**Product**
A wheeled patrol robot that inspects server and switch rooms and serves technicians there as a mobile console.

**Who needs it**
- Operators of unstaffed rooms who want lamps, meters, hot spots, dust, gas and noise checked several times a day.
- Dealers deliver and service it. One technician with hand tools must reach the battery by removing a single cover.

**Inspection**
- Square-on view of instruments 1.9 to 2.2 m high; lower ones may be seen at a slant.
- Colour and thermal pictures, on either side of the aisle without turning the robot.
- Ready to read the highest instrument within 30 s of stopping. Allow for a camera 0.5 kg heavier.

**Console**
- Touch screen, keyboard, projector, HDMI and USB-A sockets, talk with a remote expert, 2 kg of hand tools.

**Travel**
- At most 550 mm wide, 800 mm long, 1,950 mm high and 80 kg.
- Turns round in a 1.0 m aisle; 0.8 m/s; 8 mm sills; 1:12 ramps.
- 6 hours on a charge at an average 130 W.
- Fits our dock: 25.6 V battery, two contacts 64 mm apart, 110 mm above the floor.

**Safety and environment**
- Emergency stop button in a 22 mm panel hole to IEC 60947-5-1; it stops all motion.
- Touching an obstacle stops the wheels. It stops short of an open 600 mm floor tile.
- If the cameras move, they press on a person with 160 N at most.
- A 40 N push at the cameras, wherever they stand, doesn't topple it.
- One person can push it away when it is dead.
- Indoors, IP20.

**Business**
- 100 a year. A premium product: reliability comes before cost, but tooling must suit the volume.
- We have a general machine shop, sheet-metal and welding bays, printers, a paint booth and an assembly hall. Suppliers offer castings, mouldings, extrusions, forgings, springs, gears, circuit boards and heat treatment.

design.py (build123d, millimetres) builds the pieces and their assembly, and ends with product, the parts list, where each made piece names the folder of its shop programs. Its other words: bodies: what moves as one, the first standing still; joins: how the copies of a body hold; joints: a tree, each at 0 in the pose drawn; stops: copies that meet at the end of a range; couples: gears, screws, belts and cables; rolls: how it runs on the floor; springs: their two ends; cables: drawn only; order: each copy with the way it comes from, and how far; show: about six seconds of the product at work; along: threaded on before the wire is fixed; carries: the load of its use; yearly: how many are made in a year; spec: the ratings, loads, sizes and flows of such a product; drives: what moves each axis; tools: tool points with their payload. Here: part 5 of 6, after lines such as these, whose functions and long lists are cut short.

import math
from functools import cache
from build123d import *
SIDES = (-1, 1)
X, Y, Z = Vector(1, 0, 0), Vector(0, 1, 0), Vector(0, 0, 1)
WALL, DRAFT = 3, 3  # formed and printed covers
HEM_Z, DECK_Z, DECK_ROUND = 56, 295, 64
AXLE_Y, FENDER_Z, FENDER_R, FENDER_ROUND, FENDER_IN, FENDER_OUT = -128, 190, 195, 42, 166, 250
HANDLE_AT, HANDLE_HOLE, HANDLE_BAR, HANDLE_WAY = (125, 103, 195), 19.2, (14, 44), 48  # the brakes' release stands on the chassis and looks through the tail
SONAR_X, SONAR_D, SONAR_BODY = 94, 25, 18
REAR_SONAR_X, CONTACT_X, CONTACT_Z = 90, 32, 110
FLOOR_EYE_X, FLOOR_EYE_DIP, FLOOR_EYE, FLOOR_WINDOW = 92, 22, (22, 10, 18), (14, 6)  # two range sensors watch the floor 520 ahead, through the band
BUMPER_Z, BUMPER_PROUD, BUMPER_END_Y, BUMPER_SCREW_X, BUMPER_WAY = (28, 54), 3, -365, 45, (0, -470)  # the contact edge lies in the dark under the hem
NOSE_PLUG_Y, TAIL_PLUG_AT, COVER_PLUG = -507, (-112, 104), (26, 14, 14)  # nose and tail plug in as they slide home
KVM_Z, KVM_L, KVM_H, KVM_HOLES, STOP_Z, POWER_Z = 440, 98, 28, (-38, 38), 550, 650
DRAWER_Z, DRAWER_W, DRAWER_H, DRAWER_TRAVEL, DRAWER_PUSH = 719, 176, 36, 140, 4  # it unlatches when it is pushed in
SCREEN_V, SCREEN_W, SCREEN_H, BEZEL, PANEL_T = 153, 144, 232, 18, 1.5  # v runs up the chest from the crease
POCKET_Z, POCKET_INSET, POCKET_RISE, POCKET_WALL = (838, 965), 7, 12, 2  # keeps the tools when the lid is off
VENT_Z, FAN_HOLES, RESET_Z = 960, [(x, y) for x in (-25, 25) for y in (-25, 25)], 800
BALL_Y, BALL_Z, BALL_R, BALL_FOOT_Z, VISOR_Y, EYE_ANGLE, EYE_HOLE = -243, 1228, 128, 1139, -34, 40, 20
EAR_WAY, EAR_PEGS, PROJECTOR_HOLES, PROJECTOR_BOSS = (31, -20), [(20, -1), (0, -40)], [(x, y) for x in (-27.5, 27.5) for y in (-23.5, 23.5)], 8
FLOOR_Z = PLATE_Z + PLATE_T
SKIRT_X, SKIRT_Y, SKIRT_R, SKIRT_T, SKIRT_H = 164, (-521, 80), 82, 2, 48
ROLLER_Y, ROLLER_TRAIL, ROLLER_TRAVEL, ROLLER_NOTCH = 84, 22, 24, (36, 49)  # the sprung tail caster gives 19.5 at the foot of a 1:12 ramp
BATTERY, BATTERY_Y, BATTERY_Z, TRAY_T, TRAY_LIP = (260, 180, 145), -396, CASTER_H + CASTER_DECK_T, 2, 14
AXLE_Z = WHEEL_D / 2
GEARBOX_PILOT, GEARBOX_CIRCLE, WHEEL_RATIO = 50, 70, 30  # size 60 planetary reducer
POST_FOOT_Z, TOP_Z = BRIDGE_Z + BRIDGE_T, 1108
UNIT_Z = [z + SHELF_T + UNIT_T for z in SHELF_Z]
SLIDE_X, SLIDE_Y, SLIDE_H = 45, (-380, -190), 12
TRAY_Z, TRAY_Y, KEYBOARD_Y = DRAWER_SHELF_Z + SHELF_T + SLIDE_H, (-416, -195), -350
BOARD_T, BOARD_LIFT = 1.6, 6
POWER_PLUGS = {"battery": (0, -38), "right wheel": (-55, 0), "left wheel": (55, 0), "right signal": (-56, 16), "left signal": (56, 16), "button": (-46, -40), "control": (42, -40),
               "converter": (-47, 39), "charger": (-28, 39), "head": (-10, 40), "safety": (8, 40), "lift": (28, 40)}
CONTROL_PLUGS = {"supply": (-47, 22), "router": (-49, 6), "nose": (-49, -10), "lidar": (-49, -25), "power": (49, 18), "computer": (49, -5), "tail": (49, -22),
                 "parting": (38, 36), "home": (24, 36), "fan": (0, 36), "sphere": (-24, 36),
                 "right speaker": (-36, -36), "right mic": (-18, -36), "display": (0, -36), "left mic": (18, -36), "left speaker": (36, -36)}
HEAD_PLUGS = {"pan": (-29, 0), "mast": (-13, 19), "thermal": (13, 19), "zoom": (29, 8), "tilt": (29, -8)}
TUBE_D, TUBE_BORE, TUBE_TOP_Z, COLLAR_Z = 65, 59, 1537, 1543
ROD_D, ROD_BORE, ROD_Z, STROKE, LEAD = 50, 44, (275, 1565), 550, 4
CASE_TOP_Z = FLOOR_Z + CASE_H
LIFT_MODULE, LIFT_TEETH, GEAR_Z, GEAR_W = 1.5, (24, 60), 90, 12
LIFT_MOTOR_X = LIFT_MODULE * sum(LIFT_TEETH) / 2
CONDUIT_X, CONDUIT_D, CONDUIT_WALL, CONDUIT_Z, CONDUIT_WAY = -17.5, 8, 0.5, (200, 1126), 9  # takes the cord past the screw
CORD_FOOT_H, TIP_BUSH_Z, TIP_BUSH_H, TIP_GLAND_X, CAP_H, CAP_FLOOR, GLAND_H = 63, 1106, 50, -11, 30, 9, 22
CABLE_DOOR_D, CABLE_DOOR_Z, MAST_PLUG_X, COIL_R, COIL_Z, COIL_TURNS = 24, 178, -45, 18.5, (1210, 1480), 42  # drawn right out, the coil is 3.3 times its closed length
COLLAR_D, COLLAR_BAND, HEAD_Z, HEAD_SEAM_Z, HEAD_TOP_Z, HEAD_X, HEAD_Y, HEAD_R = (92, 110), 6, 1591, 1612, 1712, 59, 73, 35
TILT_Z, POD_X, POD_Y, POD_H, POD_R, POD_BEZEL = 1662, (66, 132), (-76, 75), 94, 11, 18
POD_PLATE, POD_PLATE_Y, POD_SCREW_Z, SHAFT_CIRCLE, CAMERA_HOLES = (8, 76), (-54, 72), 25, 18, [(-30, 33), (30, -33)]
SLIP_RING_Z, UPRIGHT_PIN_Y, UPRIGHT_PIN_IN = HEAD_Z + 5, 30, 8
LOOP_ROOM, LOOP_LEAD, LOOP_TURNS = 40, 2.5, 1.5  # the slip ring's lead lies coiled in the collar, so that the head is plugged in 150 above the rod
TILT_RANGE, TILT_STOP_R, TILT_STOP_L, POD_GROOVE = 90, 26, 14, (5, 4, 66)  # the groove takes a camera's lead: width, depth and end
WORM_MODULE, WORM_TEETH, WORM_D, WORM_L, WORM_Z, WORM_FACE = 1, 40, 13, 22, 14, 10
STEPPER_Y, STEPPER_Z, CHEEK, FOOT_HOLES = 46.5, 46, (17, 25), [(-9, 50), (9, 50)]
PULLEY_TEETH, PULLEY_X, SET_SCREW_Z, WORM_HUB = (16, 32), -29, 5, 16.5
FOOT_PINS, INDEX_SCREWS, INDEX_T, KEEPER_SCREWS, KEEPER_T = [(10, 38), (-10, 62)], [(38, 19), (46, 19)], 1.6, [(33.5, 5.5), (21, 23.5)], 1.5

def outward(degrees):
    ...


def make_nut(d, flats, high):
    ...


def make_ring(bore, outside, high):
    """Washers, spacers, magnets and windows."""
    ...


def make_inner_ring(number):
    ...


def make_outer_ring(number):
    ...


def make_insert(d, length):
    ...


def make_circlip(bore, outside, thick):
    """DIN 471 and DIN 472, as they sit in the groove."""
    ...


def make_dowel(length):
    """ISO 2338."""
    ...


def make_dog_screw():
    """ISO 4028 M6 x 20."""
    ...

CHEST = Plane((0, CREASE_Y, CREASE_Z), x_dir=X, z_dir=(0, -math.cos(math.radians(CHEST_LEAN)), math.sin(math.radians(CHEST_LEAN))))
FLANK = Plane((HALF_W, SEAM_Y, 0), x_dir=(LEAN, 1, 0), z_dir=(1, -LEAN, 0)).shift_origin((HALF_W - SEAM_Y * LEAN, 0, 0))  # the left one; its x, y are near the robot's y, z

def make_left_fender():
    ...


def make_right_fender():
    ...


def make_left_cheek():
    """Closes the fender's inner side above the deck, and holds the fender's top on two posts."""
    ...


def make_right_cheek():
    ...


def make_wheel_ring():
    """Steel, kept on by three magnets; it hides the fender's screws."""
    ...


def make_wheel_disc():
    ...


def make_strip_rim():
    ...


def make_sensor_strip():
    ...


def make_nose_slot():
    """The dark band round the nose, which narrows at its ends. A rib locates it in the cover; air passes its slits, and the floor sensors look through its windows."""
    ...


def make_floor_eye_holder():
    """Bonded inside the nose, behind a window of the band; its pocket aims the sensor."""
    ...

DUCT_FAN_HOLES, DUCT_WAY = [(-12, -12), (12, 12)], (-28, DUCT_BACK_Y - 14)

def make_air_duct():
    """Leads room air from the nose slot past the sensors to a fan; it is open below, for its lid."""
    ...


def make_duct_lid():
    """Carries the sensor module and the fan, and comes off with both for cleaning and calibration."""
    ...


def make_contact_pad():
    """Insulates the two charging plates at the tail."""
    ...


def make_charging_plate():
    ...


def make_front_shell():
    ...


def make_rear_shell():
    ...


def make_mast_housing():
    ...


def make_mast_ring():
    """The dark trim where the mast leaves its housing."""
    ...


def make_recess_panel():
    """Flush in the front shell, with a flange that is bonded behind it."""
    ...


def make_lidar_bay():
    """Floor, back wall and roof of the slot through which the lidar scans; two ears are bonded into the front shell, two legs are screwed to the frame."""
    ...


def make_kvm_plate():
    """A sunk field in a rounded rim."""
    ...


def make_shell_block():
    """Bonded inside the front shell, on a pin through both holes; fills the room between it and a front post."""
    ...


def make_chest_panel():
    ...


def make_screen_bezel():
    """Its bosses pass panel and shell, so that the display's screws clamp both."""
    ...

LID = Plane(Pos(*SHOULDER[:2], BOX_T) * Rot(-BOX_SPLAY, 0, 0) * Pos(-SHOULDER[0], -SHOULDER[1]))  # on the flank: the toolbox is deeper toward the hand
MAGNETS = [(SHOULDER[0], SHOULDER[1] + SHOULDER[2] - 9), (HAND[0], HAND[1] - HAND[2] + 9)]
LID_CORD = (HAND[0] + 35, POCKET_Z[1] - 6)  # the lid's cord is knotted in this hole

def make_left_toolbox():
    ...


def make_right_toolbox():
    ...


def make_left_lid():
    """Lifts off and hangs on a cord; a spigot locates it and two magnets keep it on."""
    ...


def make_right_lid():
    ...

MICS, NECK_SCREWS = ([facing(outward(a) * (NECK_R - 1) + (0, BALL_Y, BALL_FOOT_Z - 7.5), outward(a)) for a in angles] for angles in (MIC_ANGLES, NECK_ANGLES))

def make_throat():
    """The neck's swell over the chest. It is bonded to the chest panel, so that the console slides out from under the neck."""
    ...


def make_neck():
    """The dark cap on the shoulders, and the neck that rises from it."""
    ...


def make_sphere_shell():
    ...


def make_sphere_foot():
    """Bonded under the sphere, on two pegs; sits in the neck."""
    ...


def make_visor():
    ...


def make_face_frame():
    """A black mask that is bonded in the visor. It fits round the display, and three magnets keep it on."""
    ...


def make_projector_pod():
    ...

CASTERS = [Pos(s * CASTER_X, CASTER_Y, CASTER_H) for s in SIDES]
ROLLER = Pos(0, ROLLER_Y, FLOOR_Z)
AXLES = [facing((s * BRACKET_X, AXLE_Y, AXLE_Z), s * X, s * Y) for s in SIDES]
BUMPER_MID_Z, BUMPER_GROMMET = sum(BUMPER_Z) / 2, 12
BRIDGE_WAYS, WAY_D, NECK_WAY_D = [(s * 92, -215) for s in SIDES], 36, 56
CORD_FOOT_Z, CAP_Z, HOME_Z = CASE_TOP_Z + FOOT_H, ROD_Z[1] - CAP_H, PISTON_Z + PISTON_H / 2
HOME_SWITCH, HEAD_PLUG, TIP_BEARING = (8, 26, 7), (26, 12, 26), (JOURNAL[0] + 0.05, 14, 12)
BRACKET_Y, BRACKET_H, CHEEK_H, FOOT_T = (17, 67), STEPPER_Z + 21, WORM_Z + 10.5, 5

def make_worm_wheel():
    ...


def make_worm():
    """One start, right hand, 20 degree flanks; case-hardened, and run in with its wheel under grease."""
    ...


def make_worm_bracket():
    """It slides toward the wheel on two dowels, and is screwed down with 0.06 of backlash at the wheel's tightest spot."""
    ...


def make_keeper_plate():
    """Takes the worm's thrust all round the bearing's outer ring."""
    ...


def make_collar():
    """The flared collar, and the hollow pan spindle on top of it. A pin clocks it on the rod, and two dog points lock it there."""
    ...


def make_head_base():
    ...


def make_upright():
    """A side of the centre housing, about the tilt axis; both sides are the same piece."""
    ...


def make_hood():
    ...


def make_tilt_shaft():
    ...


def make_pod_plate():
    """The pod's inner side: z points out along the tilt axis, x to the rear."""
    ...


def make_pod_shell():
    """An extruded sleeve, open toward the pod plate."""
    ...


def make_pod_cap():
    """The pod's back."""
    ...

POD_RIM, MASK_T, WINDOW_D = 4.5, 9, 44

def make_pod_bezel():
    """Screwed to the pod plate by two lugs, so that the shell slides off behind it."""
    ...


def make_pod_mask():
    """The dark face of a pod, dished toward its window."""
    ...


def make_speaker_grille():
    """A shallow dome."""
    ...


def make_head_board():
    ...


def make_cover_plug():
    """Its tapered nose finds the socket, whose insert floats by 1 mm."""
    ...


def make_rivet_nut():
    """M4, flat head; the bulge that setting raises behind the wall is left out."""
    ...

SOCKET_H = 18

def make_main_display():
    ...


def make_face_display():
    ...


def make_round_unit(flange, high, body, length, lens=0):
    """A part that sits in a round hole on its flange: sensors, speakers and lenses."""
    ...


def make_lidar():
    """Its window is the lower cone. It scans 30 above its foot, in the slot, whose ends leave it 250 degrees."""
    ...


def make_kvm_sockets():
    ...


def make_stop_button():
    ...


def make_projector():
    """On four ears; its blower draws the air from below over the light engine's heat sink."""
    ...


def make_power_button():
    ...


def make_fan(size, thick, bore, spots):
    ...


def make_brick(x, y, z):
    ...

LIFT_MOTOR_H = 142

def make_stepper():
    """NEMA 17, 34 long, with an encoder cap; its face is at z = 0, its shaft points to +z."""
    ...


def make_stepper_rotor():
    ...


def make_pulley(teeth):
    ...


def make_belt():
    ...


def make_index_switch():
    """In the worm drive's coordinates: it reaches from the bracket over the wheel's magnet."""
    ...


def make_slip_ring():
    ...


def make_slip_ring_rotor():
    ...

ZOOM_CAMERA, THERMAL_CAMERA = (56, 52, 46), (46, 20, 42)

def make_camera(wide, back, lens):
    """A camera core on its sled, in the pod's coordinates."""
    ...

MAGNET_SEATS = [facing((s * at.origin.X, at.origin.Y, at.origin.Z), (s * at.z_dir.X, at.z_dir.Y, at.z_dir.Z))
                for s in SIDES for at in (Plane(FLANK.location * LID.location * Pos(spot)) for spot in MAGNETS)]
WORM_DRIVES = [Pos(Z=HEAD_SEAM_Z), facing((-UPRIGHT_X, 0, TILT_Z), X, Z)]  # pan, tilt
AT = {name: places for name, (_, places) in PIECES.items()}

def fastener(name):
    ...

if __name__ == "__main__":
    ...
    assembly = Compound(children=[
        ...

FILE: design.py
        *[at * make_cover_plug() for at in AT["Cover plug"]],  # Cover plug
        *[at * make_insert(4, 8) for at in AT["Block insert"]],  # Block insert
        *[at * fastener("Cover screw") for at in AT["Cover screw"]],  # Cover screw
        *[at * fastener("Nose screw") for at in AT["Nose screw"]],  # Nose screw
        *[at * make_right_cheek() for at in AT["Right cheek"]],  # Right cheek
        *[at * make_left_cheek() for at in AT["Left cheek"]],  # Left cheek
        *[at * make_insert(3, 6) for at in AT["Cheek insert"]],  # Cheek insert
        *[at * make_right_fender() for at in AT["Right fender"]],  # Right fender
        *[at * make_left_fender() for at in AT["Left fender"]],  # Left fender
        *[at * fastener("Fender screw") for at in AT["Fender screw"]],  # Fender screw
        *[at * make_wheel_ring() for at in AT["Wheel ring"]],  # Wheel ring
        *[at * make_ring(0, 8, 3) for at in AT["Ring magnet"]],  # Ring magnet
        *[at * make_wheel_disc() for at in AT["Wheel disc"]],  # Wheel disc
        *[at * make_nose_slot() for at in AT["Nose slot"]],  # Nose slot
        *[at * make_strip_rim() for at in AT["Strip rim"]],  # Strip rim
        *[at * make_sensor_strip() for at in AT["Sensor strip"]],  # Sensor strip
        *[at * make_round_unit(SONAR_D, 3.5, SONAR_BODY, 22, 15) for at in AT["Sonar"]],  # Sonar
        *[at * make_floor_eye_holder() for at in AT["Floor eye holder"]],  # Floor eye holder
        *[at * make_brick(*FLOOR_EYE) for at in AT["Floor eye"]],  # Floor eye
        *[at * make_air_duct() for at in AT["Air duct"]],  # Air duct
        *[at * make_insert(3, 6) for at in AT["Duct insert"]],  # Duct insert
        *[at * make_duct_lid() for at in AT["Duct lid"]],  # Duct lid
        *[at * fastener("Duct lid screw") for at in AT["Duct lid screw"]],  # Duct lid screw
        *[at * make_brick(50, 24, 22) for at in AT["Air sensor"]],  # Air sensor
        *[at * make_fan(30, 10, 3.2, tuple(DUCT_FAN_HOLES)) for at in AT["Duct fan"]],  # Duct fan
        *[at * fastener("Duct screw") for at in AT["Duct screw"]],  # Duct screw
        *[at * make_contact_pad() for at in AT["Contact pad"]],  # Contact pad
        *[at * make_charging_plate() for at in AT["Charging plate"]],  # Charging plate
        *[at * fastener("Contact screw") for at in AT["Contact screw"]],  # Contact screw
        *[at * make_nut(4, 7, 3.2) for at in AT["Contact nut"]],  # Contact nut
        *[at * make_front_shell() for at in AT["Front shell"]],  # Front shell
        *[at * make_shell_block() for at in AT["Shell block"]],  # Shell block
        *[at * fastener("Side screw") for at in AT["Side screw"]],  # Side screw
        *[at * fastener("Console screw") for at in AT["Console screw"]],  # Console screw
        *[at * make_recess_panel() for at in AT["Recess panel"]],  # Recess panel
        *[at * make_lidar_bay() for at in AT["Lidar bay"]],  # Lidar bay
        *[at * make_lidar() for at in AT["Lidar"]],  # Lidar
        *[at * fastener("Lidar screw") for at in AT["Lidar screw"]],  # Lidar screw
        *[at * make_kvm_plate() for at in AT["KVM plate"]],  # KVM plate
        *[at * make_kvm_sockets() for at in AT["KVM sockets"]],  # KVM sockets
        *[at * fastener("KVM screw") for at in AT["KVM screw"]],  # KVM screw
        *[at * make_stop_button() for at in AT["Stop button"]],  # Stop button
        *[at * make_nut(22, 26, 4) for at in AT["Stop nut"]],  # Stop nut
        *[at * make_power_button() for at in AT["Power button"]],  # Power button
        *[at * make_nut(19, 22, 3) for at in AT["Power nut"]],  # Power nut
        *[at * make_chest_panel() for at in AT["Chest panel"]],  # Chest panel
        *[at * make_throat() for at in AT["Throat"]],  # Throat
        *[at * make_screen_bezel() for at in AT["Screen bezel"]],  # Screen bezel
        *[at * make_main_display() for at in AT["Main display"]],  # Main display
        *[at * fastener("Display screw") for at in AT["Display screw"]],  # Display screw
        *[at * make_round_unit(39, 1.5, 24.6, 16) for at in AT["Speaker"]],  # Speaker
        *[at * make_speaker_grille() for at in AT["Speaker grille"]],  # Speaker grille
        *[at * make_right_toolbox() for at in AT["Right toolbox"]],  # Right toolbox
        *[at * make_left_toolbox() for at in AT["Left toolbox"]],  # Left toolbox
        *[at * fastener("Toolbox screw") for at in AT["Toolbox screw"]],  # Toolbox screw
        *[at * make_nut(4, 7, 3.2) for at in AT["Toolbox nut"]],  # Toolbox nut
        *[at * make_right_lid() for at in AT["Right lid"]],  # Right lid
        *[at * make_left_lid() for at in AT["Left lid"]],  # Left lid
        *[at * make_ring(0, 8, 3) for at in AT["Box magnet"]],  # Box magnet

        *[at * make_ring(0, 8, 3) for at in AT["Lid magnet"]],  # Lid magnet
        *[at * make_rear_shell() for at in AT["Rear shell"]],  # Rear shell
        *[at * fastener("Back screw") for at in AT["Back screw"]],  # Back screw
        *[at * make_power_button() for at in AT["Reset button"]],  # Reset button
        *[at * make_nut(19, 22, 3) for at in AT["Reset nut"]],  # Reset nut
        *[at * make_fan(60, 15, 4.3, tuple(FAN_HOLES)) for at in AT["Torso fan"]],  # Torso fan
        *[at * fastener("Fan screw") for at in AT["Fan screw"]],  # Fan screw
        *[at * make_nut(3, 5.5, 2.4) for at in AT["Fan nut"]],  # Fan nut
        *[at * make_mast_housing() for at in AT["Mast housing"]],  # Mast housing
        *[at * fastener("Mast housing screw") for at in AT["Mast housing screw"]],  # Mast housing screw
        *[at * make_mast_ring() for at in AT["Mast ring"]],  # Mast ring
        *[at * make_neck() for at in AT["Neck"]],  # Neck
        *[at * fastener("Neck screw") for at in AT["Neck screw"]],  # Neck screw
        *[at * make_round_unit(13, 2, 9.7, 6, 6) for at in AT["Microphone"]],  # Microphone
        *[at * make_sphere_shell() for at in AT["Sphere shell"]],  # Sphere shell
        *[at * make_sphere_foot() for at in AT["Sphere foot"]],  # Sphere foot
        *[at * make_insert(4, 6) for at in AT["Sphere insert"]],  # Sphere insert
        *[at * fastener("Sphere screw") for at in AT["Sphere screw"]],  # Sphere screw
        *[at * make_face_display() for at in AT["Face display"]],  # Face display
        *[at * make_rivet_nut() for at in AT["Face rivet nut"]],  # Face rivet nut
        *[at * fastener("Face screw") for at in AT["Face screw"]],  # Face screw
        *[at * make_face_frame() for at in AT["Face frame"]],  # Face frame
        *[at * make_ring(0, 8, 3) for at in AT["Sphere magnet"]],  # Sphere magnet
        *[at * make_ring(0, 8, 3) for at in AT["Visor magnet"]],  # Visor magnet
        *[at * make_visor() for at in AT["Visor"]],  # Visor
        *[at * make_round_unit(28, 2.5, 19.6, 18, 8) for at in AT["Face camera"]],  # Face camera
        *[at * make_projector_pod() for at in AT["Projector pod"]],  # Projector pod
        *[at * make_projector() for at in AT["Projector"]],  # Projector
        *[at * fastener("Projector screw") for at in AT["Projector screw"]],  # Projector screw
        *[at * make_round_unit(23, 5, 15.6, 3, 13) for at in AT["Projector lens"]],  # Projector lens
        *[at * make_ring(0, 12.8, 1) for at in AT["Lens glass"]],  # Lens glass
        *[at * make_round_unit(30, 6, 11.6, 3) for at in AT["Remote window"]],  # Remote window
        *[at * make_collar() for at in AT["Collar"]],  # Collar
        *[at * make_dog_screw() for at in AT["Collar screw"]],  # Collar screw
        *[at * make_dowel(20) for at in AT["Collar pin"]],  # Collar pin
        *[at * make_slip_ring() for at in AT["Slip ring"]],  # Slip ring
        *[at * make_slip_ring_rotor() for at in AT["Slip ring rotor"]],  # Slip ring rotor
        *[at * make_head_base() for at in AT["Head base"]],  # Head base
        *[at * make_inner_ring("6805") for at in AT["Head bearing inner"]],  # Head bearing inner
        *[at * make_outer_ring("6805") for at in AT["Head bearing outer"]],  # Head bearing outer
        *[at * make_circlip(33.6, 38.1, 1.5) for at in AT["Base circlip"]],  # Base circlip
        *[at * make_circlip(24, 29, 1.2) for at in AT["Spindle circlip"]],  # Spindle circlip
        *[at * make_worm_wheel() for at in AT["Worm wheel"]],  # Worm wheel
        *[at * fastener("Worm wheel screw") for at in AT["Worm wheel screw"]],  # Worm wheel screw
        *[at * make_ring(0, 3, 2) for at in AT["Index magnet"]],  # Index magnet
        *[at * make_index_switch() for at in AT["Index switch"]],  # Index switch
        *[at * fastener("Index screw") for at in AT["Index screw"]],  # Index screw
        *[at * make_worm_bracket() for at in AT["Worm bracket"]],  # Worm bracket
        *[at * fastener("Worm bracket screw") for at in AT["Worm bracket screw"]],  # Worm bracket screw
        *[at * make_dowel(2 * FOOT_T) for at in AT["Worm bracket pin"]],  # Worm bracket pin
        *[at * make_worm() for at in AT["Worm"]],  # Worm
        *[at * make_inner_ring("625") for at in AT["Worm bearing inner"]],  # Worm bearing inner
        *[at * make_outer_ring("625") for at in AT["Worm bearing outer"]],  # Worm bearing outer
        *[at * make_keeper_plate() for at in AT["Keeper plate"]],  # Keeper plate
        *[at * fastener("Keeper screw") for at in AT["Keeper screw"]],  # Keeper screw
        *[at * make_stepper() for at in AT["Stepper"]],  # Stepper
        *[at * make_stepper_rotor() for at in AT["Stepper rotor"]],  # Stepper rotor
        *[at * fastener("Stepper screw") for at in AT["Stepper screw"]],  # Stepper screw
        *[at * make_pulley(PULLEY_TEETH[0]) for at in AT["Motor pulley"]],  # Motor pulley
        *[at * make_pulley(PULLEY_TEETH[1]) for at in AT["Worm pulley"]],  # Worm pulley
        *[at * fastener("Pulley screw") for at in AT["Pulley screw"]],  # Pulley screw
        *[at * make_belt() for at in AT["Belt"]],  # Belt
        *[at * make_upright() for at in AT["Upright"]],  # Upright
        *[at * fastener("Upright screw") for at in AT["Upright screw"]],  # Upright screw
        *[at * make_dowel(2 * UPRIGHT_PIN_IN) for at in AT["Upright pin"]],  # Upright pin
        *[at * make_dowel(TILT_STOP_L) for at in AT["Stop pin"]],  # Stop pin
        *[at * make_head_board() for at in AT["Head board"]],  # Head board
        *[at * make_ring(3.2, 6, 5) for at in AT["Head spacer"]],  # Head spacer
        *[at * fastener("Head board screw") for at in AT["Head board screw"]],  # Head board screw
        *[at * make_hood() for at in AT["Hood"]],  # Hood
        *[at * fastener("Hood screw") for at in AT["Hood screw"]],  # Hood screw
        *[at * make_tilt_shaft() for at in AT["Tilt shaft"]],  # Tilt shaft
        *[at * make_pod_plate() for at in AT["Pod plate"]],  # Pod plate
        *[at * make_dowel(TILT_STOP_L) for at in AT["Pod pin"]],  # Pod pin
        *[at * fastener("Shaft screw") for at in AT["Shaft screw"]],  # Shaft screw
        *[at * make_camera(*ZOOM_CAMERA) for at in AT["Zoom camera"]],  # Zoom camera
        *[at * make_camera(*THERMAL_CAMERA) for at in AT["Thermal camera"]],  # Thermal camera
        *[at * fastener("Camera screw") for at in AT["Camera screw"]],  # Camera screw
        *[at * make_pod_shell() for at in AT["Pod shell"]],  # Pod shell
        *[at * make_pod_cap() for at in AT["Pod cap"]],  # Pod cap
        *[at * fastener("Pod screw") for at in AT["Pod screw"]],  # Pod screw
        *[at * make_pod_bezel() for at in AT["Pod bezel"]],  # Pod bezel
        *[at * fastener("Bezel screw") for at in AT["Bezel screw"]],  # Bezel screw
        *[at * make_pod_mask() for at in AT["Pod mask"]],  # Pod mask
        *[at * make_ring(0, WINDOW_D, 2) for at in AT["Glass window"]],  # Glass window
        *[at * make_ring(0, WINDOW_D, 2) for at in AT["Germanium window"]],  # Germanium window
    ])


# ---------------------------------------------------------------- the product

def every(*names):
    """All copies of these pieces; a name with its number stands for itself."""
    return [copy for name in names for copy in ([f"{name}-{k + 1}" for k in range(len(AT[name]))] if name in AT else [name])]


def half(k, *names):
    """The first (k = 0) or second half of each piece's copies: right and left, or pan and tilt."""
    return [copy for name in names for n in [len(AT[name]) // 2] for copy in every(name)[k * n:(k + 1) * n]]


def place(copy):
    name, number = copy.rsplit("-", 1)
    return AT[name][int(number) - 1]


def put(copies, way=None, travel=60):
    copies = every(copies) if isinstance(copies, str) else copies
    return {"put": copies, **({} if way is None else {"from": [round(v, 4) for v in Vector(way).normalized()], "travel": travel})}


def driven(*names, travel=30, way=1):
    """Screws, inserts and the like: each comes along its own axis."""
    steps = {}
    for copy in every(*names):
        steps.setdefault(tuple(round(v, 4) for v in Plane(place(copy)).z_dir * way), []).append(copy)
    return [put(copies, axis, travel) for axis, copies in steps.items()]


def group(name, steps, way, travel):
    return [{"group": name, "steps": steps}, put([f"@{name}"], way, travel)]


def bearing(name, number):
    return [f"{name} inner-{number}", f"{name} outer-{number}"]


def pairs(first, second, kind):
    """Joins copy to copy, or many copies to fewer in turn."""
    a, b = every(*first.split(", ")), every(*second.split(", "))
    return [[copy, b[k * len(b) // len(a)], kind] for k, copy in enumerate(a)]


HANDS, AXES = ("right", "left"), ("pan", "tilt")
GEARMOTOR_PARTS = ("Wheel gearbox", "Gearbox output", "Wheel stator", "Wheel rotor", "Wheel brake", "Wheel encoder")


def drive_steps(k):
    out, n = SIDES[k] * X, k + 1
    hub = [put(f"Bearing housing-{n}"), put(bearing("Wheel bearing", 2 * k + 1), out), put(f"Wheel shaft-{n}", -out, 90), put(f"Bearing spacer-{2 * k + 1}", out),
           put(bearing("Wheel bearing", 2 * k + 2), out), put(f"Housing circlip-{n}", out, 30)]
    return group(f"{HANDS[k]} drive", [put(f"Drive bracket-{n}"), *group(f"{HANDS[k]} hub", hub, out, 30), put(half(k, *GEARMOTOR_PARTS), -out, 80),
                                       *driven(*half(k, "Housing screw"), travel=80)], Z, 200)


def wheel_steps(k):
    out, n = SIDES[k] * X, k + 1
    return [put(f"Bearing spacer-{2 * n}", out), *driven(f"Wheel key-{n}", travel=15), put(half(k, "Wheel", "Tyre"), out, 90),
            put(f"Wheel washer-{n}", out, 20), *driven(f"Wheel screw-{n}"), put(f"Fender stay-{n}", out, 90), *driven(*half(k, "Fender stay screw"))]


def fender_steps(k):
    out, n = SIDES[k] * X, k + 1
    fender = [put(f"{HANDS[k].title()} fender"), *driven(*half(k, "Ring magnet"), way=-1), put(f"Wheel disc-{n}", out, 20)]
    return [*group(f"{HANDS[k]} fender", fender, out, 110), *driven(*half(k, "Fender screw")), put(f"Wheel ring-{n}", out, 20)]


def block_steps(way, *numbers):
    """The nose's blocks, 1 and 2, have a second insert for its side screws."""
    return [step for n in numbers for step in group(f"block {n}", [put(f"Cover block-{n}"), *driven(f"Block insert-{n}", *[f"Block insert-{n + 4}"] * (n < 3))], way, 70)]


def worm_steps(k):
    """A worm drive goes into mesh sideways, gets its dowels, and is set before its screws are tightened; the belt goes on with its pulleys."""
    axes, n = Plane(WORM_DRIVES[k]), k + 1
    worm = [put(f"Worm bracket-{n}"), put(bearing("Worm bearing", 2 * n), -axes.x_dir, 70), put(f"Worm-{n}", -axes.x_dir, 70),
            put(bearing("Worm bearing", 2 * n - 1), -axes.x_dir, 30), put(f"Keeper plate-{n}", -axes.x_dir, 30), *driven(*half(k, "Keeper screw")),
            put(f"Index switch-{n}", axes.x_dir, 30), *driven(*half(k, "Index screw"))]
    belt = [put(half(k, "Motor pulley", "Worm pulley")), {"put": [f"Belt-{n}"], "in_place": "wound"}]
    return [*group(f"{AXES[k]} worm", worm, axes.y_dir, 70), *driven(*half(k, "Worm bracket pin"), travel=80), *driven(*half(k, "Worm bracket screw"), travel=70),
            put(half(k, "Stepper", "Stepper rotor"), axes.x_dir, 90), *driven(*half(k, "Stepper screw")),
            *group(f"{AXES[k]} belt", belt, -axes.x_dir, 30), *driven(*half(k, "Pulley screw"), travel=8)]


def tray_steps(name, tray, *steps):
    return group(name, [put(tray), *steps], -Y, 160)


def board_steps(k, board):
    return [*driven(*half(k, "Board spacer"), way=-1), put(board, Z, 20), *driven(*half(k, "Board screw"))]


def pod_steps(k):
    out, n = SIDES[k] * X, k + 1
    face = [put(f"Pod mask-{n}"), put(("Glass window", "Germanium window")[k], Y, 15), put(f"Pod bezel-{n}", Y, 30)]
    return [put(f"Pod plate-{n}", out, 20), *driven(*["Pod pin"] * k), *driven(*half(k, "Shaft screw")), put(("Zoom camera", "Thermal camera")[k], out, 20), *driven(*half(k, "Camera screw"), travel=60),
            *group(f"{HANDS[k]} pod face", face, -Y, 45), *driven(*half(k, "Bezel screw"), travel=60),
            *group(f"{HANDS[k]} pod shell", [put(f"Pod shell-{n}"), put(f"Pod cap-{n}", Y, 20)], Y, 160), *driven(*half(k, "Pod screw"))]


ROLLER_STEPS = [put("Roller carrier"), put(every("Roller plate", "Roller fork", "Roller wheel"), -Z, 20), *driven("Roller screw", travel=80), put("Ball bush", Z, 20), *driven("Ball bush screw", travel=70),
                put(every("Damper", "Damper rod"), Z, 20), put("Damper nut-1", Z, 60)]
ROD_STEPS = [put(every("Lead screw", "Lift nut")), *group("piston", [put("Piston"), *driven("Piston magnet")], Z, 920), *driven("Nut screw"), put("Cord foot", -Z, 150), put("Conduit", Z, 940),
             *group("tip bush", [put("Tip bush"), put("Tip bearing", -Z, 20), put("Gland nut-1", -X, 25), *driven("Cord gland-1")], Z, 40), put("Lift rod", Z, 920), *driven("Piston screw"), put("Rod guide", Z, 90), *driven("Rod key", travel=20),
             *group("cord cap", [put("Cord cap"), put("Gland nut-2", Z, 35), *driven("Cord gland-2"), put("Head plug", Z, 30)], Z, 70)]
FOOT_STEPS = [put("Tube foot"), put(bearing("Lift bearing", 1), Z), put(bearing("Lift bearing", 2), Z), put("Float spring", Z, 20), put("Foot circlip", Z, 20), put("Lift case", -Z, 20), *driven("Foot screw", travel=50)]
# The cord's tail hangs out of the tube's open end, and is fed through the door from there before the foot closes the tube
LIFT_STEPS = [put("Outer tube"), *group("rod", ROD_STEPS, Z, 1500), *driven("Tube grommet"), *group("foot", FOOT_STEPS, -Z, 90), *driven("Tube screw"),
              *group("home switch", [put("Switch holder"), put("Home switch", Y, 20)], -Y, 20), *driven("Holder screw"),
              put("Mast plug", -X, 30), put("Screw spacer", -Z, 70), put("Lift key", X, 15), put("Lift gear", -Z, 40), put("Gear washer", -Z, 30), put("Gear nut", -Z, 30),
              *group("lift motor", [put(every("Lift motor", "Lift motor shaft")), put("Lift pinion", -Z, 40), *driven("Pinion screw")], Z, 50), *driven("Lift motor screw", travel=150)]
FRAME_STEPS = [put("Bridge plate"), put("Rear post", Z, 20), put(every("Shelf", "Drawer shelf"), -Y, 40), put("Front post-1", -X, 40), put("Front post-2", X, 40), put("Top plate", Z, 20),
               put(every("Deck post", "Seam post"), Z, 20), *driven("Front rivet nut", "Rear rivet nut", "Tray rivet nut", "Neck grommet"), put("Grommet", Z, 20),
               put("Safety relay", Z), *driven(*every("Box screw")[:2], travel=60), *tray_steps("power tray", "Power tray", *board_steps(0, "Power board")),
               *tray_steps("computer tray", "Unit tray-1", put("Computer", Z), *driven(*every("Box screw")[2:6], travel=70)),
               *tray_steps("router tray", "Unit tray-2", put(every("Router", "KVM unit"), Z), *driven(*every("Box screw")[6:], travel=110)),
               *tray_steps("control tray", "Unit tray-3", *board_steps(1, "Control board")), *driven("Unit tray screw"),
               *(put(half(k, "Slide rail", "Slide runner"), -Y, 220) for k in (0, 1)), *driven("Rail screw")]
NOSE_STEPS = [put("Nose cover"), put(every("Sensor strip", "Nose slot"), -Y, 100), put("Strip rim", -Y, 100), *driven(*half(0, "Sonar"), travel=40),
              *group("duct", [put("Air duct"), *driven("Duct insert")], Y, 330),
              *group("duct lid", [put("Duct lid"), put("Air sensor", Z, 20), put("Duct fan", -Z, 20), *driven("Duct screw")], -Z, 30), *driven("Duct lid screw"),
              *(step for n in (1, 2) for step in group(f"floor eye {n}", [put(f"Floor eye holder-{n}"), *driven(f"Floor eye-{n}", way=-1)], Y, 330)),
              *group("nose block", [put("Nose block"), put("Cover plug-1", Z, 30)], -Z, 70)]
TAIL_STEPS = [put("Tail cover"), *driven(*half(1, "Sonar"), travel=40), *block_steps(-Z, 3, 4), *group("tail block", [put("Tail block"), put("Cover plug-2", Z, 30)], -Z, 70),
              *(step for k in (0, 1) for step in group(f"{HANDS[k]} cheek", [put(f"{HANDS[k].title()} cheek"), *driven(*half(k, "Cheek insert"))], Z, 40)),
              *driven("Contact pad"), *driven("Charging plate"), *driven("Contact screw"), *driven(*half(0, "Contact nut"), way=-1), *driven(*half(1, "Contact nut"), way=-1)]
CONSOLE_STEPS = [put("Front shell"), put("Recess panel", Y, 250), *group("lidar", [put("Lidar bay"), put("Lidar", Z, 80), *driven("Lidar screw")], -Z, 80),
                 put("KVM sockets", Y), put("KVM plate", -Y, 20), *driven("KVM screw", "Stop button", "Power button", travel=60), *driven("Stop nut", "Power nut", way=-1, travel=50),
                 *driven("Chest panel"), *driven("Screen bezel", "Speaker"), put("Throat", CHEST.z_dir, 30), *driven("Speaker grille"), *driven("Main display", way=-1), *driven("Display screw"),
                 put("Shell block", Y, 90),
                 *(step for k in (0, 1) for step in group(f"{HANDS[k]} toolbox", [put(f"{HANDS[k].title()} toolbox"), *driven(*half(k, "Box magnet"))], SIDES[k] * X, 30)),
                 *driven("Toolbox screw"), *driven("Toolbox nut", way=-1, travel=15)]
SPHERE_STEPS = [put("Sphere foot"), *driven("Sphere insert"), put("Sphere shell", Z, 20), *driven("Face rivet nut", "Sphere magnet"), put("Face display", -Y, 20), *driven("Face screw"),
                *group("visor", [put("Visor"), *driven("Face camera"), put("Face frame", Y, 20), *driven("Visor magnet", way=-1)], -Y, 40),
                *group("projector", [put("Projector pod"), put("Projector", X, 70), *driven("Projector screw", travel=80), *driven("Projector lens", "Remote window"), *driven("Lens glass")], -X, 70)]
TILT_STEPS = [put("Upright-1"), put(bearing("Head bearing", 3), X, 20), *group("tilt shaft", [put("Tilt shaft"), put("Worm wheel-2", -X), *driven("Worm wheel screw-2", "Index magnet-2")], X, 40), *worm_steps(1),
              *group("left upright", [put("Upright-2"), put(bearing("Head bearing", 4), -X, 20), *driven("Stop pin"), put("Head spacer", -X, 20), put("Head board", -X, 20), *driven("Head board screw")], X, 40)]
HEAD_STEPS = [put("Head base"), put(bearing("Head bearing", 2), -Z, 30), put(bearing("Head bearing", 1), -Z, 30), put("Base circlip", -Z, 20), put("Collar", -Z), *driven("Collar pin"), put("Worm wheel-1", Z, 40),
              *driven("Worm wheel screw-1", "Index magnet-1", travel=8), put("Spindle circlip", Z, 15), put(every("Slip ring", "Slip ring rotor"), Z), *worm_steps(0), *driven("Upright pin"), *group("tilt frame", TILT_STEPS, Z, 100),
              *driven("Upright screw"), put("Hood", Z, 110), *driven("Hood screw"), *pod_steps(0), *pod_steps(1)]
# The console, the nose and the tail go on late, because each comes off without the mast's covers, the neck or the head
ORDER = [
    *group("chassis", [put("Chassis plate"), put("Skirt", -Z, 20), put("Caster deck", Z, 20)], None, 0), put("Bumper grommet", Z, 20), put("Bumper", -Y, 200), *driven("Bumper screw"),
    *(put(half(k, "Caster plate", "Caster fork", "Caster wheel"), -Z, 130) for k in (0, 1)), *driven("Caster screw", travel=120),
    *block_steps(Z, 1, 2), *driven("Cover screw-1", "Cover screw-2", travel=70),
    put("Cover socket", Z, 30), *driven("Socket screw"), put("Parting switch", Z, 20), *driven("Parting screw"),
    put("Handle bracket", Z, 20), *driven("Handle screw"), *driven("Brake handle", travel=60), *driven("Handle nut", way=-1, travel=60),
    put("Roller post", Z, 20), *driven(*half(0, "Post screw")), *group("roller", ROLLER_STEPS, Z, 180), put("Roller buffer", Z, 20), put("Roller spring", Z, 90),
    put("Roller bridge", Z, 60), *driven(*half(1, "Post screw")), put("Damper nut-2", Z, 50),
    *drive_steps(0), *drive_steps(1), *driven("Bracket bolt", travel=70),
    put("Battery tray", Z), put("Battery", Z, 200), put("Battery pad", Z, 40), put("Battery strap", Z, 200), *driven("Strap screw", travel=180),
    put(every("Wheel driver", "Converter"), Z, 170), *driven("Unit screw", travel=170),
    *group("lift", LIFT_STEPS, Z, 100), *driven("Case bolt", travel=60),
    *group("frame", FRAME_STEPS, Z, 60), *driven("Bridge bolt"), *wheel_steps(0), *wheel_steps(1),
    {"group": "rear shell", "steps": [put("Rear shell"), put("Torso fan", -Y, 30), *driven("Fan screw"), *driven("Fan nut")]},
    {"put": ["@rear shell"], "path": [[0, 100, 0], [0, 0, 1300]]}, put("Stay spacer", Y, 20),
    *group("lower stay", [put("Mast stay-1"), put("Mast bush-1", Z, 20), *driven(*half(0, "Bush screw"))], Z, 1260),
    *group("upper stay", [put("Mast stay-2"), put("Mast bush-2", Z, 20), *driven(*half(1, "Bush screw"))], Z, 930), *driven("Stay screw"),
    put("Mast housing", Z, 1300), *driven("Mast housing screw", "Back screw"), put("Mast ring", Z, 870), *driven("Guide screw"),
    *driven("Reset button", travel=60), *driven("Reset nut", way=-1, travel=50),
    *group("neck", [put("Neck"), *driven("Microphone")], Z, 40), *driven("Neck screw"), *group("sphere", SPHERE_STEPS, Z, 40), *driven("Sphere screw"),
    *group("head", HEAD_STEPS, Z, 40), *driven("Collar screw"),
    *group("tail cover", TAIL_STEPS, Y, 460), *driven("Deck screw"), *driven("Cover screw-3", "Cover screw-4", travel=70), *fender_steps(0), *fender_steps(1),
    *group("drawer", [put("Keyboard tray"), put("Drawer front", -Y, 30), *driven("Drawer screw"), put("Keyboard", Z, 40)], -Y, 260), *driven("Tray screw"),
    *group("console", CONSOLE_STEPS, -Y, 400), *driven("Console screw", travel=250), *driven("Side screw", travel=70),
    *group("nose cover", NOSE_STEPS, -Y, 420), *driven("Nose screw", travel=70),
    *(step for k in (0, 1) for step in group(f"{HANDS[k]} lid", [put(f"{HANDS[k].title()} lid"), *driven(*half(k, "Lid magnet"), way=-1)], Plane(MAGNET_SEATS[2 * k]).z_dir, 30)),
]

BODIES = {
    "chassis": [],
    **{f"{hand} wheel": half(k, "Gearbox output", "Wheel bearing inner", "Bearing spacer", "Wheel shaft", "Wheel key", "Wheel", "Tyre", "Wheel washer", "Wheel screw") for k, hand in enumerate(HANDS)},
    **{f"{hand} rotor": half(k, "Wheel rotor") for k, hand in enumerate(HANDS)},
    **{f"{hand} caster": half(k, "Caster fork") for k, hand in enumerate(HANDS)},
    **{f"{hand} caster wheel": half(k, "Caster wheel") for k, hand in enumerate(HANDS)},
    "roller carrier": every("Roller carrier", "Roller plate", "Roller screw", "Ball bush", "Ball bush screw", "Damper rod"),
    "roller fork": every("Roller fork"),
    "roller": every("Roller wheel"),
    "drawer": every("Slide runner", "Keyboard tray", "Tray screw", "Keyboard", "Drawer front", "Drawer screw"),
    "lead screw": every("Lead screw", "Lift bearing inner", "Screw spacer", "Lift key", "Lift gear", "Gear washer", "Gear nut"),
    "lift pinion": every("Lift motor shaft", "Lift pinion", "Pinion screw"),
    "rod": every("Lift nut", "Nut screw", "Lift rod", "Piston", "Piston screw", "Piston magnet", "Cord cap", "Cord gland-2", "Gland nut-2", "Head plug", "Collar", "Collar screw", "Collar pin", "Slip ring", "Spindle circlip")
    + half(0, "Head bearing inner", "Worm wheel", "Worm wheel screw", "Index magnet"),
    "head": every("Head base", "Slip ring rotor", "Head bearing outer", "Base circlip", "Worm bracket", "Worm bracket screw", "Worm bracket pin", "Worm bearing outer", "Keeper plate", "Keeper screw", "Index switch", "Index screw",
                  "Stepper", "Stepper screw", "Belt", "Upright", "Upright screw", "Upright pin", "Stop pin", "Head board", "Head spacer", "Head board screw", "Hood", "Hood screw"),
    **{f"{axis} worm": half(k, "Worm", "Worm bearing inner", "Worm pulley") + [f"Pulley screw-{2 * k + 2}"] for k, axis in enumerate(AXES)},
    **{f"{axis} rotor": half(k, "Stepper rotor", "Motor pulley") + [f"Pulley screw-{2 * k + 1}"] for k, axis in enumerate(AXES)},
    "pods": every("Tilt shaft", "Pod plate", "Pod pin", "Shaft screw", "Zoom camera", "Thermal camera", "Camera screw", "Pod shell", "Pod cap", "Pod screw", "Pod bezel", "Bezel screw", "Pod mask", "Glass window", "Germanium window")
    + half(1, "Head bearing inner", "Worm wheel", "Worm wheel screw", "Index magnet"),
}

JOINS = [
    *pairs("Skirt, Caster deck", "Chassis plate", "weld"),  # MIG, stitched
    *([post, plate, "weld"] for post in every("Front post", "Rear post") for plate in every("Bridge plate", "Shelf", "Drawer shelf", "Top plate")),  # TIG
    *pairs("Deck post, Seam post", "Bridge plate", "weld"), *pairs("Pod cap", "Pod shell", "weld"),  # TIG
    # Shafts are k5 in their bearings, and drawn at the nominal size
    *pairs("Wheel bearing inner", "Wheel shaft", "press"), *pairs("Worm bearing inner", "Worm", "press"), *pairs("Lift bearing inner", "Lead screw", "press"),
    *pairs("Head bearing inner-1, Head bearing inner-2", "Collar", "press"), *pairs("Head bearing inner-3, Head bearing inner-4", "Tilt shaft", "press"),
    *pairs("Worm bearing outer", "Worm bracket", "press"), *pairs("Piston magnet", "Piston", "press"),
    *pairs("Collar pin", "Collar", "press"), *pairs("Stop pin", "Upright-2", "press"), *pairs("Pod pin", "Pod plate-2", "press"),
    *pairs("Worm bracket pin", "Head base, Upright-1", "press"), *pairs("Upright pin", "Head base", "press"), *pairs("Board spacer", "Power tray, Unit tray-3", "press"),
    *pairs("Grommet", "Bridge plate", "press"), *pairs("Neck grommet", "Top plate", "press"), *pairs("Tube grommet", "Outer tube", "press"),
    *pairs("Bumper grommet", "Chassis plate", "press"), *pairs("Roller buffer", "Roller post", "press"),
    # The inserts are knurled and set hot
    *pairs("Block insert", "Cover block, Cover block-1, Cover block-2", "press"), *pairs("Duct insert", "Air duct", "press"),
    *pairs("Cheek insert", "Right cheek, Left cheek", "press"), *pairs("Sphere insert", "Sphere foot", "press"),
    *pairs("Front rivet nut", "Front post", "crimp"), *([nut, f"Front post-{k % 2 + 1}", "crimp"] for k, nut in enumerate(every("Tray rivet nut"))),
    *pairs("Rear rivet nut", "Rear post", "crimp"), *pairs("Face rivet nut", "Sphere shell", "crimp"),
    *pairs("Wheel screw", "Wheel shaft", "glue"), *pairs("Gear nut", "Lead screw", "glue"), *pairs("Pinion screw", "Lift pinion", "glue"), *pairs("Worm wheel screw", "Worm wheel", "glue"),
    *pairs("Collar screw", "Collar", "glue"), *pairs("Guide screw", "Outer tube", "glue"), *pairs("Damper rod", "Roller carrier", "glue"),
    *pairs("Battery pad", "Battery strap", "glue"), *pairs("Keyboard", "Keyboard tray", "glue"), *pairs("Air sensor", "Duct lid", "glue"), *pairs("Floor eye", "Floor eye holder", "glue"),
    *pairs("Sonar", "Nose cover, Tail cover", "glue"), *pairs("Wheel disc", "Right fender, Left fender", "glue"), *pairs("Speaker", "Chest panel", "glue"), *pairs("Speaker grille", "Speaker", "glue"),
    *pairs("Home switch", "Switch holder", "glue"), *pairs("Head plug", "Cord cap", "glue"), *pairs("Mast plug", "Lift case", "glue"), *pairs("Slip ring", "Collar", "glue"),
    *pairs("Microphone", "Neck", "glue"), *pairs("Face camera", "Visor", "glue"), *pairs("Projector pod", "Sphere shell", "glue"),
    # Bonded for good
    *pairs("Cord foot, Tip bush", "Conduit", "glue"), *pairs("Tip bearing", "Tip bush", "glue"), *pairs("Throat", "Chest panel", "glue"),
    *pairs("Nose block, Nose slot, Strip rim, Sensor strip, Air duct, Floor eye holder", "Nose cover", "glue"),
    *pairs("Cover block-3, Cover block-4, Tail block, Right cheek, Left cheek, Contact pad", "Tail cover", "glue"), *pairs("Cover plug", "Nose block, Tail block", "glue"),
    *pairs("Shell block, Recess panel, Lidar bay, Chest panel", "Front shell", "glue"), *pairs("Mast ring", "Mast housing", "glue"),
    *pairs("Sphere foot, Sphere magnet", "Sphere shell", "glue"), *pairs("Face frame", "Visor", "glue"), *pairs("Visor magnet", "Face frame", "glue"),
    *pairs("Box magnet", "Right toolbox, Left toolbox", "glue"), *pairs("Lid magnet", "Right lid, Left lid", "glue"), *pairs("Ring magnet", "Right fender, Left fender", "glue"),
    *pairs("Projector lens, Remote window", "Projector pod", "glue"), *pairs("Lens glass", "Projector lens", "glue"), *pairs("Index magnet", "Worm wheel", "glue"),
    *pairs("Pod mask", "Pod bezel", "glue"), *pairs("Glass window, Germanium window", "Pod mask", "glue"),
    *pairs("Lid magnet", "Box magnet", "magnet"), *pairs("Visor magnet", "Sphere magnet", "magnet"), *pairs("Ring magnet", "Wheel ring", "magnet"),
    *pairs("Contact screw", "Charging plate", "solder"),  # each lead's lug lies between the two nuts, and isn't drawn
]


def hinge(name, on, at, axis, moves=None, **more):
    return {"name": name, "type": "hinge", "on": on, "moves": moves or name, "at": at, "axis": axis, **more}


JOINTS = [
    *(hinge(f"{hand} {part}", "chassis", AXLES[k].position, X) for k, hand in enumerate(HANDS) for part in ("wheel", "rotor")),
    *(hinge(f"{hand} caster", "chassis", CASTERS[k].position, Z) for k, hand in enumerate(HANDS)),
    *(hinge(f"{hand} caster wheel", f"{hand} caster", AT["Caster wheel"][k].position, X) for k, hand in enumerate(HANDS)),
    {"name": "roller carrier", "type": "slide", "on": "chassis", "moves": "roller carrier", "at": ROLLER.position, "axis": Z, "range": [0, ROLLER_TRAVEL]},
    hinge("roller fork", "roller carrier", ROLLER.position, Z), hinge("roller", "roller fork", AT["Roller wheel"][0].position, X),
    {"name": "lift", "type": "slide", "on": "chassis", "moves": "rod", "at": [0, 0, COLLAR_Z], "axis": Z, "range": [0, STROKE]},
    hinge("lead screw", "chassis", [0, 0, CASE_TOP_Z], Z), hinge("lift pinion", "chassis", [LIFT_MOTOR_X, 0, CASE_TOP_Z], Z),
    hinge("pan", "rod", [0, 0, HEAD_Z], Z, "head", range=[-180, 180]), hinge("tilt", "head", [0, 0, TILT_Z], X, "pods", range=[-TILT_RANGE, TILT_RANGE]),
    *(hinge(f"{axis} {part}", "head", AT[piece][k].position, Plane(WORM_DRIVES[k]).x_dir) for k, axis in enumerate(AXES) for part, piece in (("worm", "Worm"), ("rotor", "Stepper"))),
    {"name": "drawer", "type": "slide", "on": "chassis", "moves": "drawer", "at": [0, SLIDE_Y[0], TRAY_Z], "axis": -Y, "range": [-DRAWER_PUSH, DRAWER_TRAVEL], "holds_by": ["Slide rail-1", "Slide runner-1"]},
]

COUPLES = [
    *({"follows": f"{hand} rotor", "drive": f"{hand} wheel", "ratio": WHEEL_RATIO, "between": half(k, "Wheel rotor", "Gearbox output"), "unit": True} for k, hand in enumerate(HANDS)),
    {"follows": "lead screw", "drive": "lift", "ratio": -360 / LEAD, "between": every("Lead screw", "Lift nut"), "unit": True},
    {"follows": "lift pinion", "drive": "lead screw", "ratio": -LIFT_TEETH[1] / LIFT_TEETH[0], "between": every("Lift pinion", "Lift gear")},
    *({"follows": f"{axis} worm", "drive": axis, "ratio": SIDES[k] * WORM_TEETH, "between": half(k, "Worm", "Worm wheel")} for k, axis in enumerate(AXES)),
    *({"follows": f"{axis} rotor", "drive": f"{axis} worm", "between": half(k, "Motor pulley", "Worm pulley"), "belt": f"Belt-{k + 1}"} for k, axis in enumerate(AXES)),
]


def cable(d, *route, finish="black rubber"):
    """A lead along straight runs with round bends; a name in the route hands it over to that body."""
    body, stops = "chassis", []
    for item in route:
        body, stops = (item, stops) if isinstance(item, str) else (body, [*stops, (body, Vector(item))])
    ways = [(b - a).normalized() for (_, a), (_, b) in zip(stops, stops[1:])]
    through = [[*stops[0], ways[0]]]
    for (body, corner), before, after in zip(stops[1:], ways, ways[1:]):
        lead = 3.3 * d * math.tan(math.radians(before.get_angle(after)) / 2)
        through += [[body, p, way] for p, way in ((corner - before * lead, before), (corner + after * lead, after)) if (p - through[-1][1]).length > 1]
    return {"d": d, "finish": finish, "through": [*through, [*stops[-1], ways[-1]]]}


def at_piece(copy, *points):
    return [(place(copy) * Pos(point)).position for point in points]


def power(plug, z, dx=0):
    """Up out of a plug of the power board, to that height."""
    x, y, low = at_piece("Power board-1", (*POWER_PLUGS[plug], BOARD_T))[0]
    return [(x + dx, y, low), (x + dx, y, z)]


def control(plug, z):
    x, y, low = at_piece("Control board-1", (*CONTROL_PLUGS[plug], BOARD_T))[0]
    return [(x, y, low), (x, y, z)]


def head(plug, out=13):
    return at_piece("Head board-1", (*HEAD_PLUGS[plug], BOARD_T), (*HEAD_PLUGS[plug], BOARD_T + out))


def climb(x, y, *heights):
    return [(x, y, z) for z in heights]


def front(x, y, z, lane_y):
    """Forward out of a socket on a shelf."""
    return [(x, y, z), (x, lane_y, z)]


def wheel_cables(s):
    x, low, hand = s * BRIDGE_WAYS[1][0], FLOOR_Z + SOCKET_H, HANDS[s > 0]
    release, pull = (s * 30, AXLE_Y + 20, AXLE_Z - 31), at_piece("Brake handle-1", (3 * s, 0, -48))[0]
    return [cable(7, *power(f"{hand} wheel", 270), *climb(x, -216, 270, low)),
            cable(4, *power(f"{hand} signal", 262), *climb(x, -209, 262, low)),
            cable(7, *climb(x, -234, low, 187), (s * 68, -185, 187), (s * 68, AXLE_Y - 14, 187)),
            cable(4, *climb(x, -250, low, 135), (s * 30, -200, 182), (s * 30, AXLE_Y - 8, 182)),
            cable(4, *climb(x, -264, low, 125), (s * 13, -205, 176), (s * 13, AXLE_Y - 8, 176)),
            cable(5, release, *climb(s * 30, -72, release[2], pull.Z), (pull.X, -48, pull.Z), pull, finish="grey rubber")]


def camera_cable(k, plug, x, z, back):
    """Over a bow of slack into the tilt shaft, then along the pod plate's groove to the camera's back."""
    (plug, bend), groove = head(plug), POD_PLATE[0] - POD_GROOVE[1] / 2
    pod = at_piece(f"Pod plate-{k + 1}", (-3.5, 0, -20), (-3.5, 0, groove), (68, 0, groove), (68, 0, 33), (back + 4, 0, 33))
    return cable(3, "head", plug, bend, (bend.X, bend.Y, z), (x, 0, z), "pods", (x, 0, TILT_Z), *pod)


def lid_cord(s):
    """From the toolbox's pocket to the lid's upper post, folded in the room between them."""
    (y, z), (post_y, post_z), face = LID_CORD, MAGNETS[0], Plane(FLANK.location * LID.location)
    route = [(y, z, POCKET_RISE), (y, z, 3), (y - 12, z + 85, 3), (y + 8, z + 85, 3), (y + 8, z + 20, 3), (post_y, z + 20, 3), (post_y, post_z - 5.5, 3)]
    return cable(1.5, *((s * p.X, p.Y, p.Z) for p in map(face.from_local_coords, route)), finish="black fabric")


def coiled(lower, upper):
    """Joins two runs of one cord by its coil, whose upper half goes with the rod."""
    quarters = 4 * COIL_TURNS
    rise = (COIL_Z[1] - COIL_Z[0]) / quarters
    turns = [["rod" if 2 * k > quarters else "chassis", outward(90 * k) * COIL_R + Z * (COIL_Z[0] + k * rise), (outward(90 * k + 90) * COIL_R * math.pi / 2 + Z * rise).normalized()] for k in range(quarters + 1)]
    return {**lower, "through": lower["through"] + turns + upper["through"]}


def head_loop():
    """From the side of the head's plug round the room in the collar, then inward and up to the slip ring."""
    bend, rise, quarters = 3 * LOOP_LEAD + 0.1, 0.3 * LOOP_LEAD, round(4 * LOOP_TURNS)
    r, side, low = bend * (1 + math.sqrt(2)), HEAD_PLUG[1] / 2, ROD_Z[1] + LOOP_LEAD
    end, high = 90 * (quarters + 1) + 45, low + quarters * rise
    through = [(Vector(r - side, side, low), Y), *((outward(90 * k + 90) * r + Z * (low + k * rise), outward(90 * k + 180)) for k in range(quarters + 1)),
               (outward(end) * bend + Z * high, -outward(end)), (Z * (high + bend), Z), (Z * SLIP_RING_Z, Z)]
    return {"d": LOOP_LEAD, "finish": "black rubber", "through": [["rod", *stop] for stop in through]}


def cover_lead(copy, x, z):
    """Up out of a cover's plug or socket, to that height."""
    y, top = (-COVER_PLUG[1] / 2, COVER_PLUG[2] + 2) if "plug" in copy else (9, COVER_PLUG[2] + 4)
    return at_piece(copy, (x, y, top), (x, y, z - FLOOR_Z))


def battery_cable(s, finish):
    (x, _, high), dx, over_top = BATTERY, 3.6 * s, 8.5 - 2.5 * s
    socket = at_piece("Battery-1", (x / 2 + 9, 65 + dx, high - 25), (x / 2 + 9, 65 + dx, high + over_top))
    return cable(5, *socket, *power("battery", socket[1].Z, dx)[::-1], finish=finish)


def charger_cables(s, finish):
    """From the power board to the tail's socket, and from its plug to the lug between the nuts of a charging plate."""
    x, z, lug = 4 * s - 4, CONTACT_Z + 7 + 4 * s, at_piece(f"Contact nut-{(3 - s) // 2}", (4, 0, 0))[0]
    return [cable(4, *power("charger", 283 - 3 * s, 2.5 * s), (2.5 * s - 28, -110, 283 - 3 * s), (3 * s - 49, -50, 277 - 3 * s), (3 * s - 49, 56 + 4 * s, 267 - 3 * s), *cover_lead("Cover socket-2", x, 235 - 6 * s)[::-1], finish=finish),
            cable(4, *cover_lead("Cover plug-2", x, z), (lug.X - 30, 117, z), lug, finish=finish)]


def sphere_loop(x, y, z):
    """Up through the neck and once round inside the sphere, which so lifts 150 mm off; it leaves forward at height z."""
    return [*climb(x, BALL_Y + y, 1080, BALL_Z + 62 - y), *climb(x + 8, BALL_Y + 88 - y, BALL_Z + 62 - y, z)]


COMPUTER_AT, ROUTER_AT = (-311, UNIT_Z[0] + 11), (-308, UNIT_Z[1] + 11)  # y, z of their sockets
MAST_PLUG_Z, CONVERTER_Z, RELAY_Z, KVM_UNIT_Z = CASE_TOP_Z + 18, FLOOR_Z + SOCKET_H, POST_FOOT_Z + SOCKET_H, UNIT_Z[1] + SOCKET_H

#   battery  25.6 V, 30 A fuse on the power board, by two 4 mm2 leads; its minus is bonded to the frame at one bolt
#            the charging plates feed it through the tail's plug, a 15 A fuse, relay K4 (held by the dock's own voltage, and dropped by the controller before it leaves) and an ideal diode
#   main     25.6 V, 7.5 A, relay K1, which the power button switches: converter; safety relay (1 A fuse)
#   stop     the two contacts of the stop button, of the bumper and of the brakes' release handle open the safety relay; only the reset button closes it again.
#            Its first two contacts feed the two safe-torque-off inputs of both wheel drivers, its third feeds lift and head, and its signal contact tells the controller
#   wheels   25.6 V: the first channel precharges the drivers through fusible 5 W resistors, ahead of their fuses, and closes relays K2 and K3 0.3 s later; a stop leaves drivers and brakes dead.
#            Each wheel driver has 15 A (2.5 mm2, and a lead for CAN and safe torque off), and feeds the motor's phases, the brake (on without power; the handle in the tail pulls both off) and the encoder
#   lift     25.6 V, 5 A fuse: the bridge on the power board gives 2 A for good and 3.6 A for seconds; the control board reads its current, and counts its encoder from the home switch.
#            A gate on that board lets it run down only while the parting switch sees the gear
#   head     from the lift's rail, 1.5 A fuse, by the coiled cord, the head plug and the slip ring (2 A): two stepper drivers of 1 A, with the encoders and the index switches in the same leads;
#            12 V 1 A and Ethernet to both cameras through the tilt shaft
#   12 V     10 A from the converter: computer; control board (5 A fuse), and from it, behind polyfuses, router, lidar, main display, projector, home and parting switches and fans
#   5 V      2 A from the control board: sonars, floor sensors and air sensor (RS485, by the plugs of nose and tail), microphones, the speakers' amplifiers.
#            The controller halts the wheels when a floor sensor reads more than 60 mm too far, or doesn't answer
#   USB      5 V from the computer: the main display's touch panel, face display, face camera, keyboard, KVM unit; HDMI to both displays and the projector
# Every lead to the console has a loop, so that the console comes 150 mm forward before they are unplugged; so have those of sphere, visor and head.
CABLES = [
    battery_cable(-1, "black rubber"), battery_cable(1, "red rubber"),
    *charger_cables(-1, "black rubber"), *charger_cables(1, "red rubber"),
    cable(3, *power("battery", 284, -9), (-40, -302, 284), (-110, -302, 284), *at_piece("Bridge bolt-1", (0, 0, 40), (0, 0, 6)), finish="green rubber"),
    *wheel_cables(-1), *wheel_cables(1),

    cable(6, *power("converter", 264), (-82, -184, 260), (-70, -14, 250), (-70, -14, CONVERTER_Z)),
    cable(7, *power("safety", 272), *climb(8, -140, 272, RELAY_Z)),
    cable(3, *climb(-20, -140, RELAY_Z, 264), *climb(-74, -170, 268, RESET_Z), (-50, -212, RESET_Z), (0, -212, RESET_Z), *at_piece("Reset button-1", (0, 0, -32))),
    cable(3, *climb(29, -140, RELAY_Z, 262), (75, -140, 262), (108, -100, 262), (HANDLE_AT[0], 0, 255), *at_piece("Brake handle-1", (55, 0, -38), (9.5, 0, -38))),
    cable(3, (0, SKIRT_Y[0] - SKIRT_T / 2, BUMPER_MID_Z), *climb(*BUMPER_WAY, BUMPER_MID_Z, 90), *climb(0, -245, 90, 205), *climb(BRIDGE_WAYS[1][0], -225, 205, 246), (110, -212, 246), (110, -140, 240), (33, -140, 240)),
    cable(4, *climb(18, -140, RELAY_Z, 275), (18, -215, 275), (44, -335, 320), *climb(44, -358, 400, STOP_Z + 65), *climb(0, -358, STOP_Z + 65, STOP_Z), *at_piece("Stop button-1", (0, 0, -45))),
    cable(4, *power("button", 310), *climb(-62, -322, 340, POWER_Z + 30), *climb(-62, -362, POWER_Z + 30, POWER_Z - 60), *climb(-22, -362, POWER_Z - 60, POWER_Z), *at_piece("Power button-1", (0, 0, -60), (0, 0, -32))),
    cable(6, *power("lift", 285), (28, -120, 285), *climb(LIFT_MOTOR_X, 0, 285, CASE_TOP_Z + LIFT_MOTOR_H)),
    cable(5, *power("head", 275), (-10, -78, 275), (MAST_PLUG_X, -42, 235), *climb(MAST_PLUG_X, -20, 190, MAST_PLUG_Z)),
    coiled(cable(6, *climb(MAST_PLUG_X, 0, MAST_PLUG_Z, CABLE_DOOR_Z - 11), *climb(CONDUIT_X, 0, CABLE_DOOR_Z + 11, CONDUIT_Z[1] + 3), *climb(TIP_GLAND_X, 0, TIP_BUSH_Z + TIP_BUSH_H - 12, TIP_BUSH_Z + TIP_BUSH_H + GLAND_H)),
           cable(6, "rod", *climb(0, 0, CAP_Z - GLAND_H, CAP_Z + CAP_FLOOR))),
    head_loop(),
    cable(3, "head", *climb(0, 0, SLIP_RING_Z + 26, 1642), (29, 0, 1642), *head("mast")[::-1]),
    cable(3, "head", *head("pan", 11), (33, 15, 1626), (43, STEPPER_Y, 1650), (27, STEPPER_Y, 1650)),
    cable(3, "head", *head("tilt"), (29, -STEPPER_Y, 1702), *climb(0, -STEPPER_Y, 1702, 1689)),
    cable(3, "head", *at_piece("Index switch-1", (27, 37, 46), (37, 37, 46), (37, 13, 22.6), (CHEEK[1] + INDEX_T, 13, 22.6))),
    cable(3, "head", *at_piece("Index switch-2", (27, 40, 40), (39, 40, 40), (39, 13, 22.6), (CHEEK[1] + INDEX_T, 13, 22.6))),
    camera_cable(0, "zoom", 19, 1704, ZOOM_CAMERA[1]), camera_cable(1, "thermal", 27, 1694, THERMAL_CAMERA[1]),
    cable(5, *climb(-70, 4, CONVERTER_Z, 268), (-76, -190, 268), (-76, -190, 345), (-26, -250, 345), (-26, -345, 345), *front(-26, *COMPUTER_AT, -345)[::-1]),
    cable(5, *climb(-70, 22, CONVERTER_Z, 280), (-84, -178, 280), (-84, -178, 912), *control("supply", 912)[::-1]),
    cable(5, *power("control", 330), *climb(72, -178, 330, 905), *control("power", 905)[::-1]),
    cable(4, *control("router", 895), *climb(-66, -189, 895, 670), *climb(-26, -332, 670, ROUTER_AT[1]), (-26, *ROUTER_AT)),
    cable(5, *front(-14, *COMPUTER_AT, -335), *front(-14, *ROUTER_AT, -335)[::-1]),
    cable(5, *at_piece("Lidar-1", (-3, 37, 14)), *climb(-3, -368, DECK_Z + 17, 420), *climb(-40, -368, 420, 350), *climb(-40, -330, 350, 470), (-2, -346, 520), *front(-2, *ROUTER_AT, -346)[::-1]),
    cable(3, *at_piece("Lidar-1", (3, 37, 14)), *climb(3, -360, DECK_Z + 17, 400), *climb(-56, -360, 400, 352), *climb(-80, -345, 352, 800), (-70, -330, 895), *control("lidar", 895)[::-1]),
    cable(5, *front(10, *ROUTER_AT, -335), (10, -335, 520), *climb(-66, -180, 520, 286), (-58, -120, 286), *climb(MAST_PLUG_X, 20, 250, MAST_PLUG_Z)),
    cable(4, *front(-2, *COMPUTER_AT, -328), (-2, -328, 490), *climb(68, -198, 490, 620), *climb(20, -188, 620, KVM_UNIT_Z)),
    cable(6, *at_piece("KVM sockets-1", (14, 0, -36), (14, 0, -60)), (14, -360, KVM_Z - 65), *climb(62, -360, KVM_Z - 65, 660), *climb(0, -187, 660, KVM_UNIT_Z)),
    cable(4, *front(10, *COMPUTER_AT, -326), (10, -326, 480), *climb(82, -192, 480, 918), *control("computer", 918)[::-1]),
    cable(6, *front(20, *COMPUTER_AT, -345), *climb(78, -345, 480, 800), *climb(78, -325, 880, 990), (30, -300, 990), *at_piece("Main display-1", (30, SCREEN_V, -70), (30, SCREEN_V, -WALL - 10))),
    cable(4, *front(-31, *COMPUTER_AT, -326), *climb(-88, -326, 480, 800), *climb(-78, -325, 880, 990), (-30, -300, 990), *at_piece("Main display-1", (-30, SCREEN_V, -70), (-30, SCREEN_V, -WALL - 10))),
    cable(3, *front(29, *COMPUTER_AT, -325), (76, -335, 470), (88, -335, 720), (88, -335, 790), (50, -320, 790), (50, -200, 790), "drawer", (50, -200, 721), (50, KEYBOARD_Y + 50, 721)),
    cable(4, *control("display", 1040), *climb(-30, -250, 1040, 935), *at_piece("Main display-1", (0, SCREEN_V + 40, -50), (0, SCREEN_V + 40, -WALL - 10))),
    *(cable(3, *control(f"{hand} speaker", 1050), *climb(SIDES[k] * 61, -245, 1050, 975), (SIDES[k] * 61, -280, 975), *at_piece(f"Speaker-{k + 1}", (0, 0, -45), (0, 0, -16))) for k, hand in enumerate(HANDS)),
    *(cable(3, *control(f"{hand} mic", 1040), *climb(SIDES[k] * 12, BALL_Y - 16, 1090, MICS[k].position.Z), *at_piece(f"Microphone-{k + 1}", (0, 0, -20), (0, 0, -6))) for k, hand in enumerate(HANDS)),
    cable(4, *control("sphere", 1040), *sphere_loop(-10, 4, BALL_Z + EAR_WAY[1]), *at_piece("Projector-1", (16, 5, 60), (16, 5, 14))),
